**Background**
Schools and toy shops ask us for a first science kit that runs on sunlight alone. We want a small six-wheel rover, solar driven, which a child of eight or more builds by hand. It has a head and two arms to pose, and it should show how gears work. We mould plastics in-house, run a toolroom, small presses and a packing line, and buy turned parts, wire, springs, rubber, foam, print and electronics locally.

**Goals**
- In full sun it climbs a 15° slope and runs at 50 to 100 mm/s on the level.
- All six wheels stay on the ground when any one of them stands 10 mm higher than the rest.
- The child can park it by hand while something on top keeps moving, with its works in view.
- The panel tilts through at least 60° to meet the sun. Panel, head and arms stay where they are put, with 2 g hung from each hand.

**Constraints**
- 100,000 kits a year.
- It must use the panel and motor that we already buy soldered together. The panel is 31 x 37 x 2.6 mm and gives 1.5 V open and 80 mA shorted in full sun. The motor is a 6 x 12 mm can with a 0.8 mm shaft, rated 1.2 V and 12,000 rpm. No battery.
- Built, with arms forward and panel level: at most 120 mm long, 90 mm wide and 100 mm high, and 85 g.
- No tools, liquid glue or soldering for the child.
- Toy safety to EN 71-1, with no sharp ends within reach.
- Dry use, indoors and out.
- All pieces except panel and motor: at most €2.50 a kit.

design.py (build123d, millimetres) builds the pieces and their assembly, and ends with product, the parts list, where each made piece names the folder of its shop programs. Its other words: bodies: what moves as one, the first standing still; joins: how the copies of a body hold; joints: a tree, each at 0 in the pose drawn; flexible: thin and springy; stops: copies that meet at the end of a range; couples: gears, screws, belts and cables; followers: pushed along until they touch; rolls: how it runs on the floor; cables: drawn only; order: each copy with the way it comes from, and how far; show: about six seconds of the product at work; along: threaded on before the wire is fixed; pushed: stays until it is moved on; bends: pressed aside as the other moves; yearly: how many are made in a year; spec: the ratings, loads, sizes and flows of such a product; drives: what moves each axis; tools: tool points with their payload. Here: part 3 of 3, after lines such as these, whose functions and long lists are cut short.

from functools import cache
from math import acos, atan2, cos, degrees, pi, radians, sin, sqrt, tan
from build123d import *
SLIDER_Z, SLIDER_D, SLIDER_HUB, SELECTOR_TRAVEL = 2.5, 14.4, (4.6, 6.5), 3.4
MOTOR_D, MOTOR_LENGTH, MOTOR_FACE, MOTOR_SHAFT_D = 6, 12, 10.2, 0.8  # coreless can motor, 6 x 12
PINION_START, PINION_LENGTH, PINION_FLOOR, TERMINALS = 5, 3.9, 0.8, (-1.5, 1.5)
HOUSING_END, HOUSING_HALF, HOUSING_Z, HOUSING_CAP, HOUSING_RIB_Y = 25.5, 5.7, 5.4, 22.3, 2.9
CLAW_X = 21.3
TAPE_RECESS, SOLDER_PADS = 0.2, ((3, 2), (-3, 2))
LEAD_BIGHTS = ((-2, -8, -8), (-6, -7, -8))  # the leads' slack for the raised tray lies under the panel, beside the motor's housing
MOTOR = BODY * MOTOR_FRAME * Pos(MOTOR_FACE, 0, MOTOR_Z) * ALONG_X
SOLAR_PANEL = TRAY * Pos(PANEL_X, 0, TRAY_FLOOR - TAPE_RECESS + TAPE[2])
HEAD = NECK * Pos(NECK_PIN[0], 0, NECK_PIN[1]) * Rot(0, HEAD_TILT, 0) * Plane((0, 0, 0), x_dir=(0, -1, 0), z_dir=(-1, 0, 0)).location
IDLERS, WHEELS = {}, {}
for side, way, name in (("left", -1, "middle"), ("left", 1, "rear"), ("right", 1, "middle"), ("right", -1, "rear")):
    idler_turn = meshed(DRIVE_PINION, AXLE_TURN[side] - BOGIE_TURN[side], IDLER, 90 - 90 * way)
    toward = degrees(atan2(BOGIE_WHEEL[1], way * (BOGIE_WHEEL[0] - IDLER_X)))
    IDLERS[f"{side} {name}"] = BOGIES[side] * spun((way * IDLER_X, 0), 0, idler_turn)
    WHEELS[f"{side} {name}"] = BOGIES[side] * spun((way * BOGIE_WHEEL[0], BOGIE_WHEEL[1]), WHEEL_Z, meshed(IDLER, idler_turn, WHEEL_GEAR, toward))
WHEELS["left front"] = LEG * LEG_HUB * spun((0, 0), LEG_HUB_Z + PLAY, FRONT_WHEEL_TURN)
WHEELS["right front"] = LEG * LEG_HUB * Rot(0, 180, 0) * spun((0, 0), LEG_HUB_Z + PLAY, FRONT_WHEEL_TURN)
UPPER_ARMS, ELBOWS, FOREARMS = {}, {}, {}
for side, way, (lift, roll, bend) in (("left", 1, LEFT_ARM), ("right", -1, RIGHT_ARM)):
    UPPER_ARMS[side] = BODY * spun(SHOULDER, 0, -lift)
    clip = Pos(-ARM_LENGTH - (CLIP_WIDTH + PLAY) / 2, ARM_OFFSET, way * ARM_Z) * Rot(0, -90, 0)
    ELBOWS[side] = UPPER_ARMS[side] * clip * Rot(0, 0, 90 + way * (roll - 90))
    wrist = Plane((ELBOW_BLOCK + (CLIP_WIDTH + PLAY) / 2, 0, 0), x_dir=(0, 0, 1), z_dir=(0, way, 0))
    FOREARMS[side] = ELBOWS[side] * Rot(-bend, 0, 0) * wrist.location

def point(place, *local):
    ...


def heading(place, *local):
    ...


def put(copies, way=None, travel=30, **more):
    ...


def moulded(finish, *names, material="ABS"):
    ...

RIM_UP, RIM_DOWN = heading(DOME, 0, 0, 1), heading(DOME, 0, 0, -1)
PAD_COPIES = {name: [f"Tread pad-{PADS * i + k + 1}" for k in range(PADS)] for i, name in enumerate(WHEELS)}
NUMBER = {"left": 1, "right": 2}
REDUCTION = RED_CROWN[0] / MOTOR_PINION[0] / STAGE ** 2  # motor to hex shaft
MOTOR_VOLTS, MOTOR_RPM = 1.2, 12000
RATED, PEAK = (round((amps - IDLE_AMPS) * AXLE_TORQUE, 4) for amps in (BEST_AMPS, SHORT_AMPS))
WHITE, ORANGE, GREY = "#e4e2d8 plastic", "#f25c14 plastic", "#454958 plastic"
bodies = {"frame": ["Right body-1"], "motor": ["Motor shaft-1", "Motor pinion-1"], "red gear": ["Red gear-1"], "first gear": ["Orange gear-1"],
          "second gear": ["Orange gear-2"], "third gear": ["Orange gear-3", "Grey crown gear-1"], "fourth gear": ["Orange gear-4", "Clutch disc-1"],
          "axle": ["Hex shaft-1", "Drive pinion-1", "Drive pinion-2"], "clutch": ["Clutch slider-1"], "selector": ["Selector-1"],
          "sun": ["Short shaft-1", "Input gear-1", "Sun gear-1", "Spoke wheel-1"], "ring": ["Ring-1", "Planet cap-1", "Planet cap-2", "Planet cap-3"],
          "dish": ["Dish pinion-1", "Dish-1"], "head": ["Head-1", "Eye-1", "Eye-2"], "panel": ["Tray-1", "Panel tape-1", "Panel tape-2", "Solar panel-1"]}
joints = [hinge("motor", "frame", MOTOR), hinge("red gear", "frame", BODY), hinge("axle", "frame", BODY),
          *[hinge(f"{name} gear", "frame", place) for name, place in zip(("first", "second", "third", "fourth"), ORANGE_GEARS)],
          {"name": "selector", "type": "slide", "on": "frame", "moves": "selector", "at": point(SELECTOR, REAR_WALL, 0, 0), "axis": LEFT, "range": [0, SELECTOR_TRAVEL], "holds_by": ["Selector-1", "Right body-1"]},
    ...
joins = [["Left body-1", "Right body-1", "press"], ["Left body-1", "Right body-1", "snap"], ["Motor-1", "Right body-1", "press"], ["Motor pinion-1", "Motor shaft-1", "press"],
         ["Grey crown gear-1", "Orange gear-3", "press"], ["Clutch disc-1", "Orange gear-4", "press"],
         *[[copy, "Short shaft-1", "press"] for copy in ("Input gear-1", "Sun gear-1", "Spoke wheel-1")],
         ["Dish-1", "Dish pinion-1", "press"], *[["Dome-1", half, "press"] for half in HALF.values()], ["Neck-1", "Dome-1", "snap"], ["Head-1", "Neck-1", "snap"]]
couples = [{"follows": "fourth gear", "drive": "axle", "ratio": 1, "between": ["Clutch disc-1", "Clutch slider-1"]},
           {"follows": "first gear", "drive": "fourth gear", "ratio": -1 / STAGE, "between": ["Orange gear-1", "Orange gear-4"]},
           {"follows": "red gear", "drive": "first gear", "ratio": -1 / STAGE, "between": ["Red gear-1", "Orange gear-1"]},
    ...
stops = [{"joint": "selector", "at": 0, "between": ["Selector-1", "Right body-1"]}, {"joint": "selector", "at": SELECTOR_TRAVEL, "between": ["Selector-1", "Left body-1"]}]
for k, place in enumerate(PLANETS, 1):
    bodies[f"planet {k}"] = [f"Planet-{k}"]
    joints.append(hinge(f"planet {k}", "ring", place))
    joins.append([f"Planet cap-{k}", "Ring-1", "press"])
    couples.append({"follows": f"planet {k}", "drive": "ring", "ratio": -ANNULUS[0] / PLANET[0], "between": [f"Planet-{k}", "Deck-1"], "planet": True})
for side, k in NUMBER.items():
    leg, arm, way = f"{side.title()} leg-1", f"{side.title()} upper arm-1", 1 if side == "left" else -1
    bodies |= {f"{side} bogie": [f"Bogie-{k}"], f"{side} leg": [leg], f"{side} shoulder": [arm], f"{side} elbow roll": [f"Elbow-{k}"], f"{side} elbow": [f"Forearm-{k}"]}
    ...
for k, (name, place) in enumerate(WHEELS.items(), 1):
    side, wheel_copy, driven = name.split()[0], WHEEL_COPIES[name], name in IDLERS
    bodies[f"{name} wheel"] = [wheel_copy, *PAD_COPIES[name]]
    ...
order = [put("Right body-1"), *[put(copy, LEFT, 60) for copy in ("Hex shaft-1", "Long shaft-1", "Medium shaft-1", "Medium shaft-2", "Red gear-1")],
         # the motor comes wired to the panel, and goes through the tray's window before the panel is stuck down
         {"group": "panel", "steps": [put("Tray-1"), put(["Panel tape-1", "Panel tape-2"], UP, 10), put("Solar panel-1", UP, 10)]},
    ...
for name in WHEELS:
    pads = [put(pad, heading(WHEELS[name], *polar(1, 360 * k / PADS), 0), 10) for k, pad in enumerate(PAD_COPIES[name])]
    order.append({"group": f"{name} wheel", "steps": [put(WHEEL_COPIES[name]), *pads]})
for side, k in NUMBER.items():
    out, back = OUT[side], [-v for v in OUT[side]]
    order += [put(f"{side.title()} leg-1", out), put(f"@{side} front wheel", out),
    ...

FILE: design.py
order += [put("Dish pinion-1", RIM_UP), put("Dome-1", RIM_UP, 40), put("Dish-1", RIM_UP), put("Neck-1", RIM_UP),
          {"group": "head", "steps": [put("Head-1"), put(["Eye-1", "Eye-2"], heading(HEAD, 0, 0, 1), 10)]}, put("@head", heading(HEAD, 0, 1, 0), 15)]

# The one rail: the panel gives 1.5 V open and 80 mA shorted in full sun, straight to the 1.2 V motor by a red and a black lead.
# There is no driver, switch, brake or sensor; shade stops the rover.
cables = [{"d": 0.8, "finish": finish, "through": [["panel", point(SOLAR_PANEL, *pad, -0.5), [0, 0, -1]], ["panel", point(SOLAR_PANEL, *bight), [-0.8, 0, -0.6]],
                                                   ["frame", point(MOTOR, 0, y, HOUSING_END - MOTOR_FACE + 1), heading(MOTOR, 0, 0, -1)],
                                                   ["frame", point(MOTOR, 0, y, MOTOR_LENGTH + 0.6), heading(MOTOR, 0, 0, -1)]]}
          for finish, pad, bight, y in zip(("red plastic", "black plastic"), SOLDER_PADS, LEAD_BIGHTS, TERMINALS)]

MOTOR_NAME = "coreless DC motor 6 x 12, 1.2 V 12000 rpm 0.1 W"
product = {
    "name": "Solar six-wheel rover kit",
    "yearly": 100000,
    "pieces": {
        **moulded(WHITE, "Right body", "Left body", "Clutch disc", "Input gear", "Planet", "Head", "Driven wheel", "Front wheel", "Left upper arm", "Right upper arm", "Forearm"),
        **moulded(ORANGE, "Tray", "Ring", "Dish", "Sun gear", "Dish pinion", "Eye", "Elbow", "Idler", "Collar", "Planet cap", "Drive pinion"),
        **moulded(GREY, "Deck", "Bogie", "Spoke wheel", "Left leg", "Right leg", "Grey crown gear", "Clutch slider", "Neck"),
        "Selector": {"folder": "selector", "material": "ABS", "finish": GREY, "flexible": True},  # only its 1 mm leaf springs; fork and knob are stiff
        **moulded("clear #f0a020 plastic", "Dome", material="PC"),
        **moulded("#f2d43c plastic", "Motor pinion", material="acetal (POM)"),
        **moulded("#c0202a plastic", "Red gear", material="acetal (POM)"),
        **moulded("#f5821f plastic", "Orange gear", material="acetal (POM)"),
        **moulded("nickel", "Short shaft", "Medium shaft", "Long shaft", "Hex shaft", material="steel C45"),
        **moulded("#6e6c6c foam", "Tread pad", material="foam"),
        **moulded("white foam", "Panel tape", material="foam"),
        "Motor": {"bought": MOTOR_NAME, "material": "steel", "finish": "nickel", "grams": 1.4},
        "Motor shaft": {"bought": MOTOR_NAME, "material": "steel", "finish": "steel", "grams": 0.02},
        "Solar panel": {"bought": "solar panel 31 x 37, 1.5 V 80 mA, resin coated", "material": "FR4", "finish": "#15161c plastic", "grams": 4.5},
    },
    "bodies": bodies,
    "joins": joins,
    "joints": joints,
    "stops": stops,
    "couples": couples,
    # The finger pushes the selector home: where dog meets dog, their roofs turn the axle by 30 degrees at most, and the detent then holds it with no thrust on the gears.
    "followers": [{"joint": "clutch", "between": ["Clutch slider-1", "Selector-1"], "pushed": True}],
    "bends": [["Selector-1", "Right body-1"]],
    "drives": [{"joint": "axle", "by": ["Motor-1", "Motor shaft-1"], "rated": RATED, "peak": PEAK, "speed": round(6 * MOTOR_RPM / REDUCTION)}],
    "tools": [{"on": f"Forearm-{k}", "at": point(FOREARMS[side], CLAW_X, 0, 0), "payload_kg": 0.002} for side, k in NUMBER.items()],
    "rolls": {"along": [-1, 0, 0], "wheels": [[f"{name} wheel", *PAD_COPIES[name]] for name in WHEELS if "middle" not in name], "driven_by": "left rear wheel"},
    "cables": cables,
    "order": order,
    "show": [{"move": {"axle": 830}, "seconds": 3.5, "steady": True},
             {"move": {"left shoulder": -25, "right shoulder": 45, "left elbow roll": 30, "left elbow": -50, "right elbow roll": -60, "right elbow": 40, "head": -20, "panel": 15}, "seconds": 2},
             {"move": {"selector": SELECTOR_TRAVEL}, "seconds": 0.5}],
    "spec": {"grams": 70, "volts": MOTOR_VOLTS,
             "work": [{"drive": "axle", "by": "motor", "out": "left rear wheel", "travel": 140, "newtons": 3, "rated": round(1000 * RATED, 1)}]},  # N mm: a 15 degree slope
}
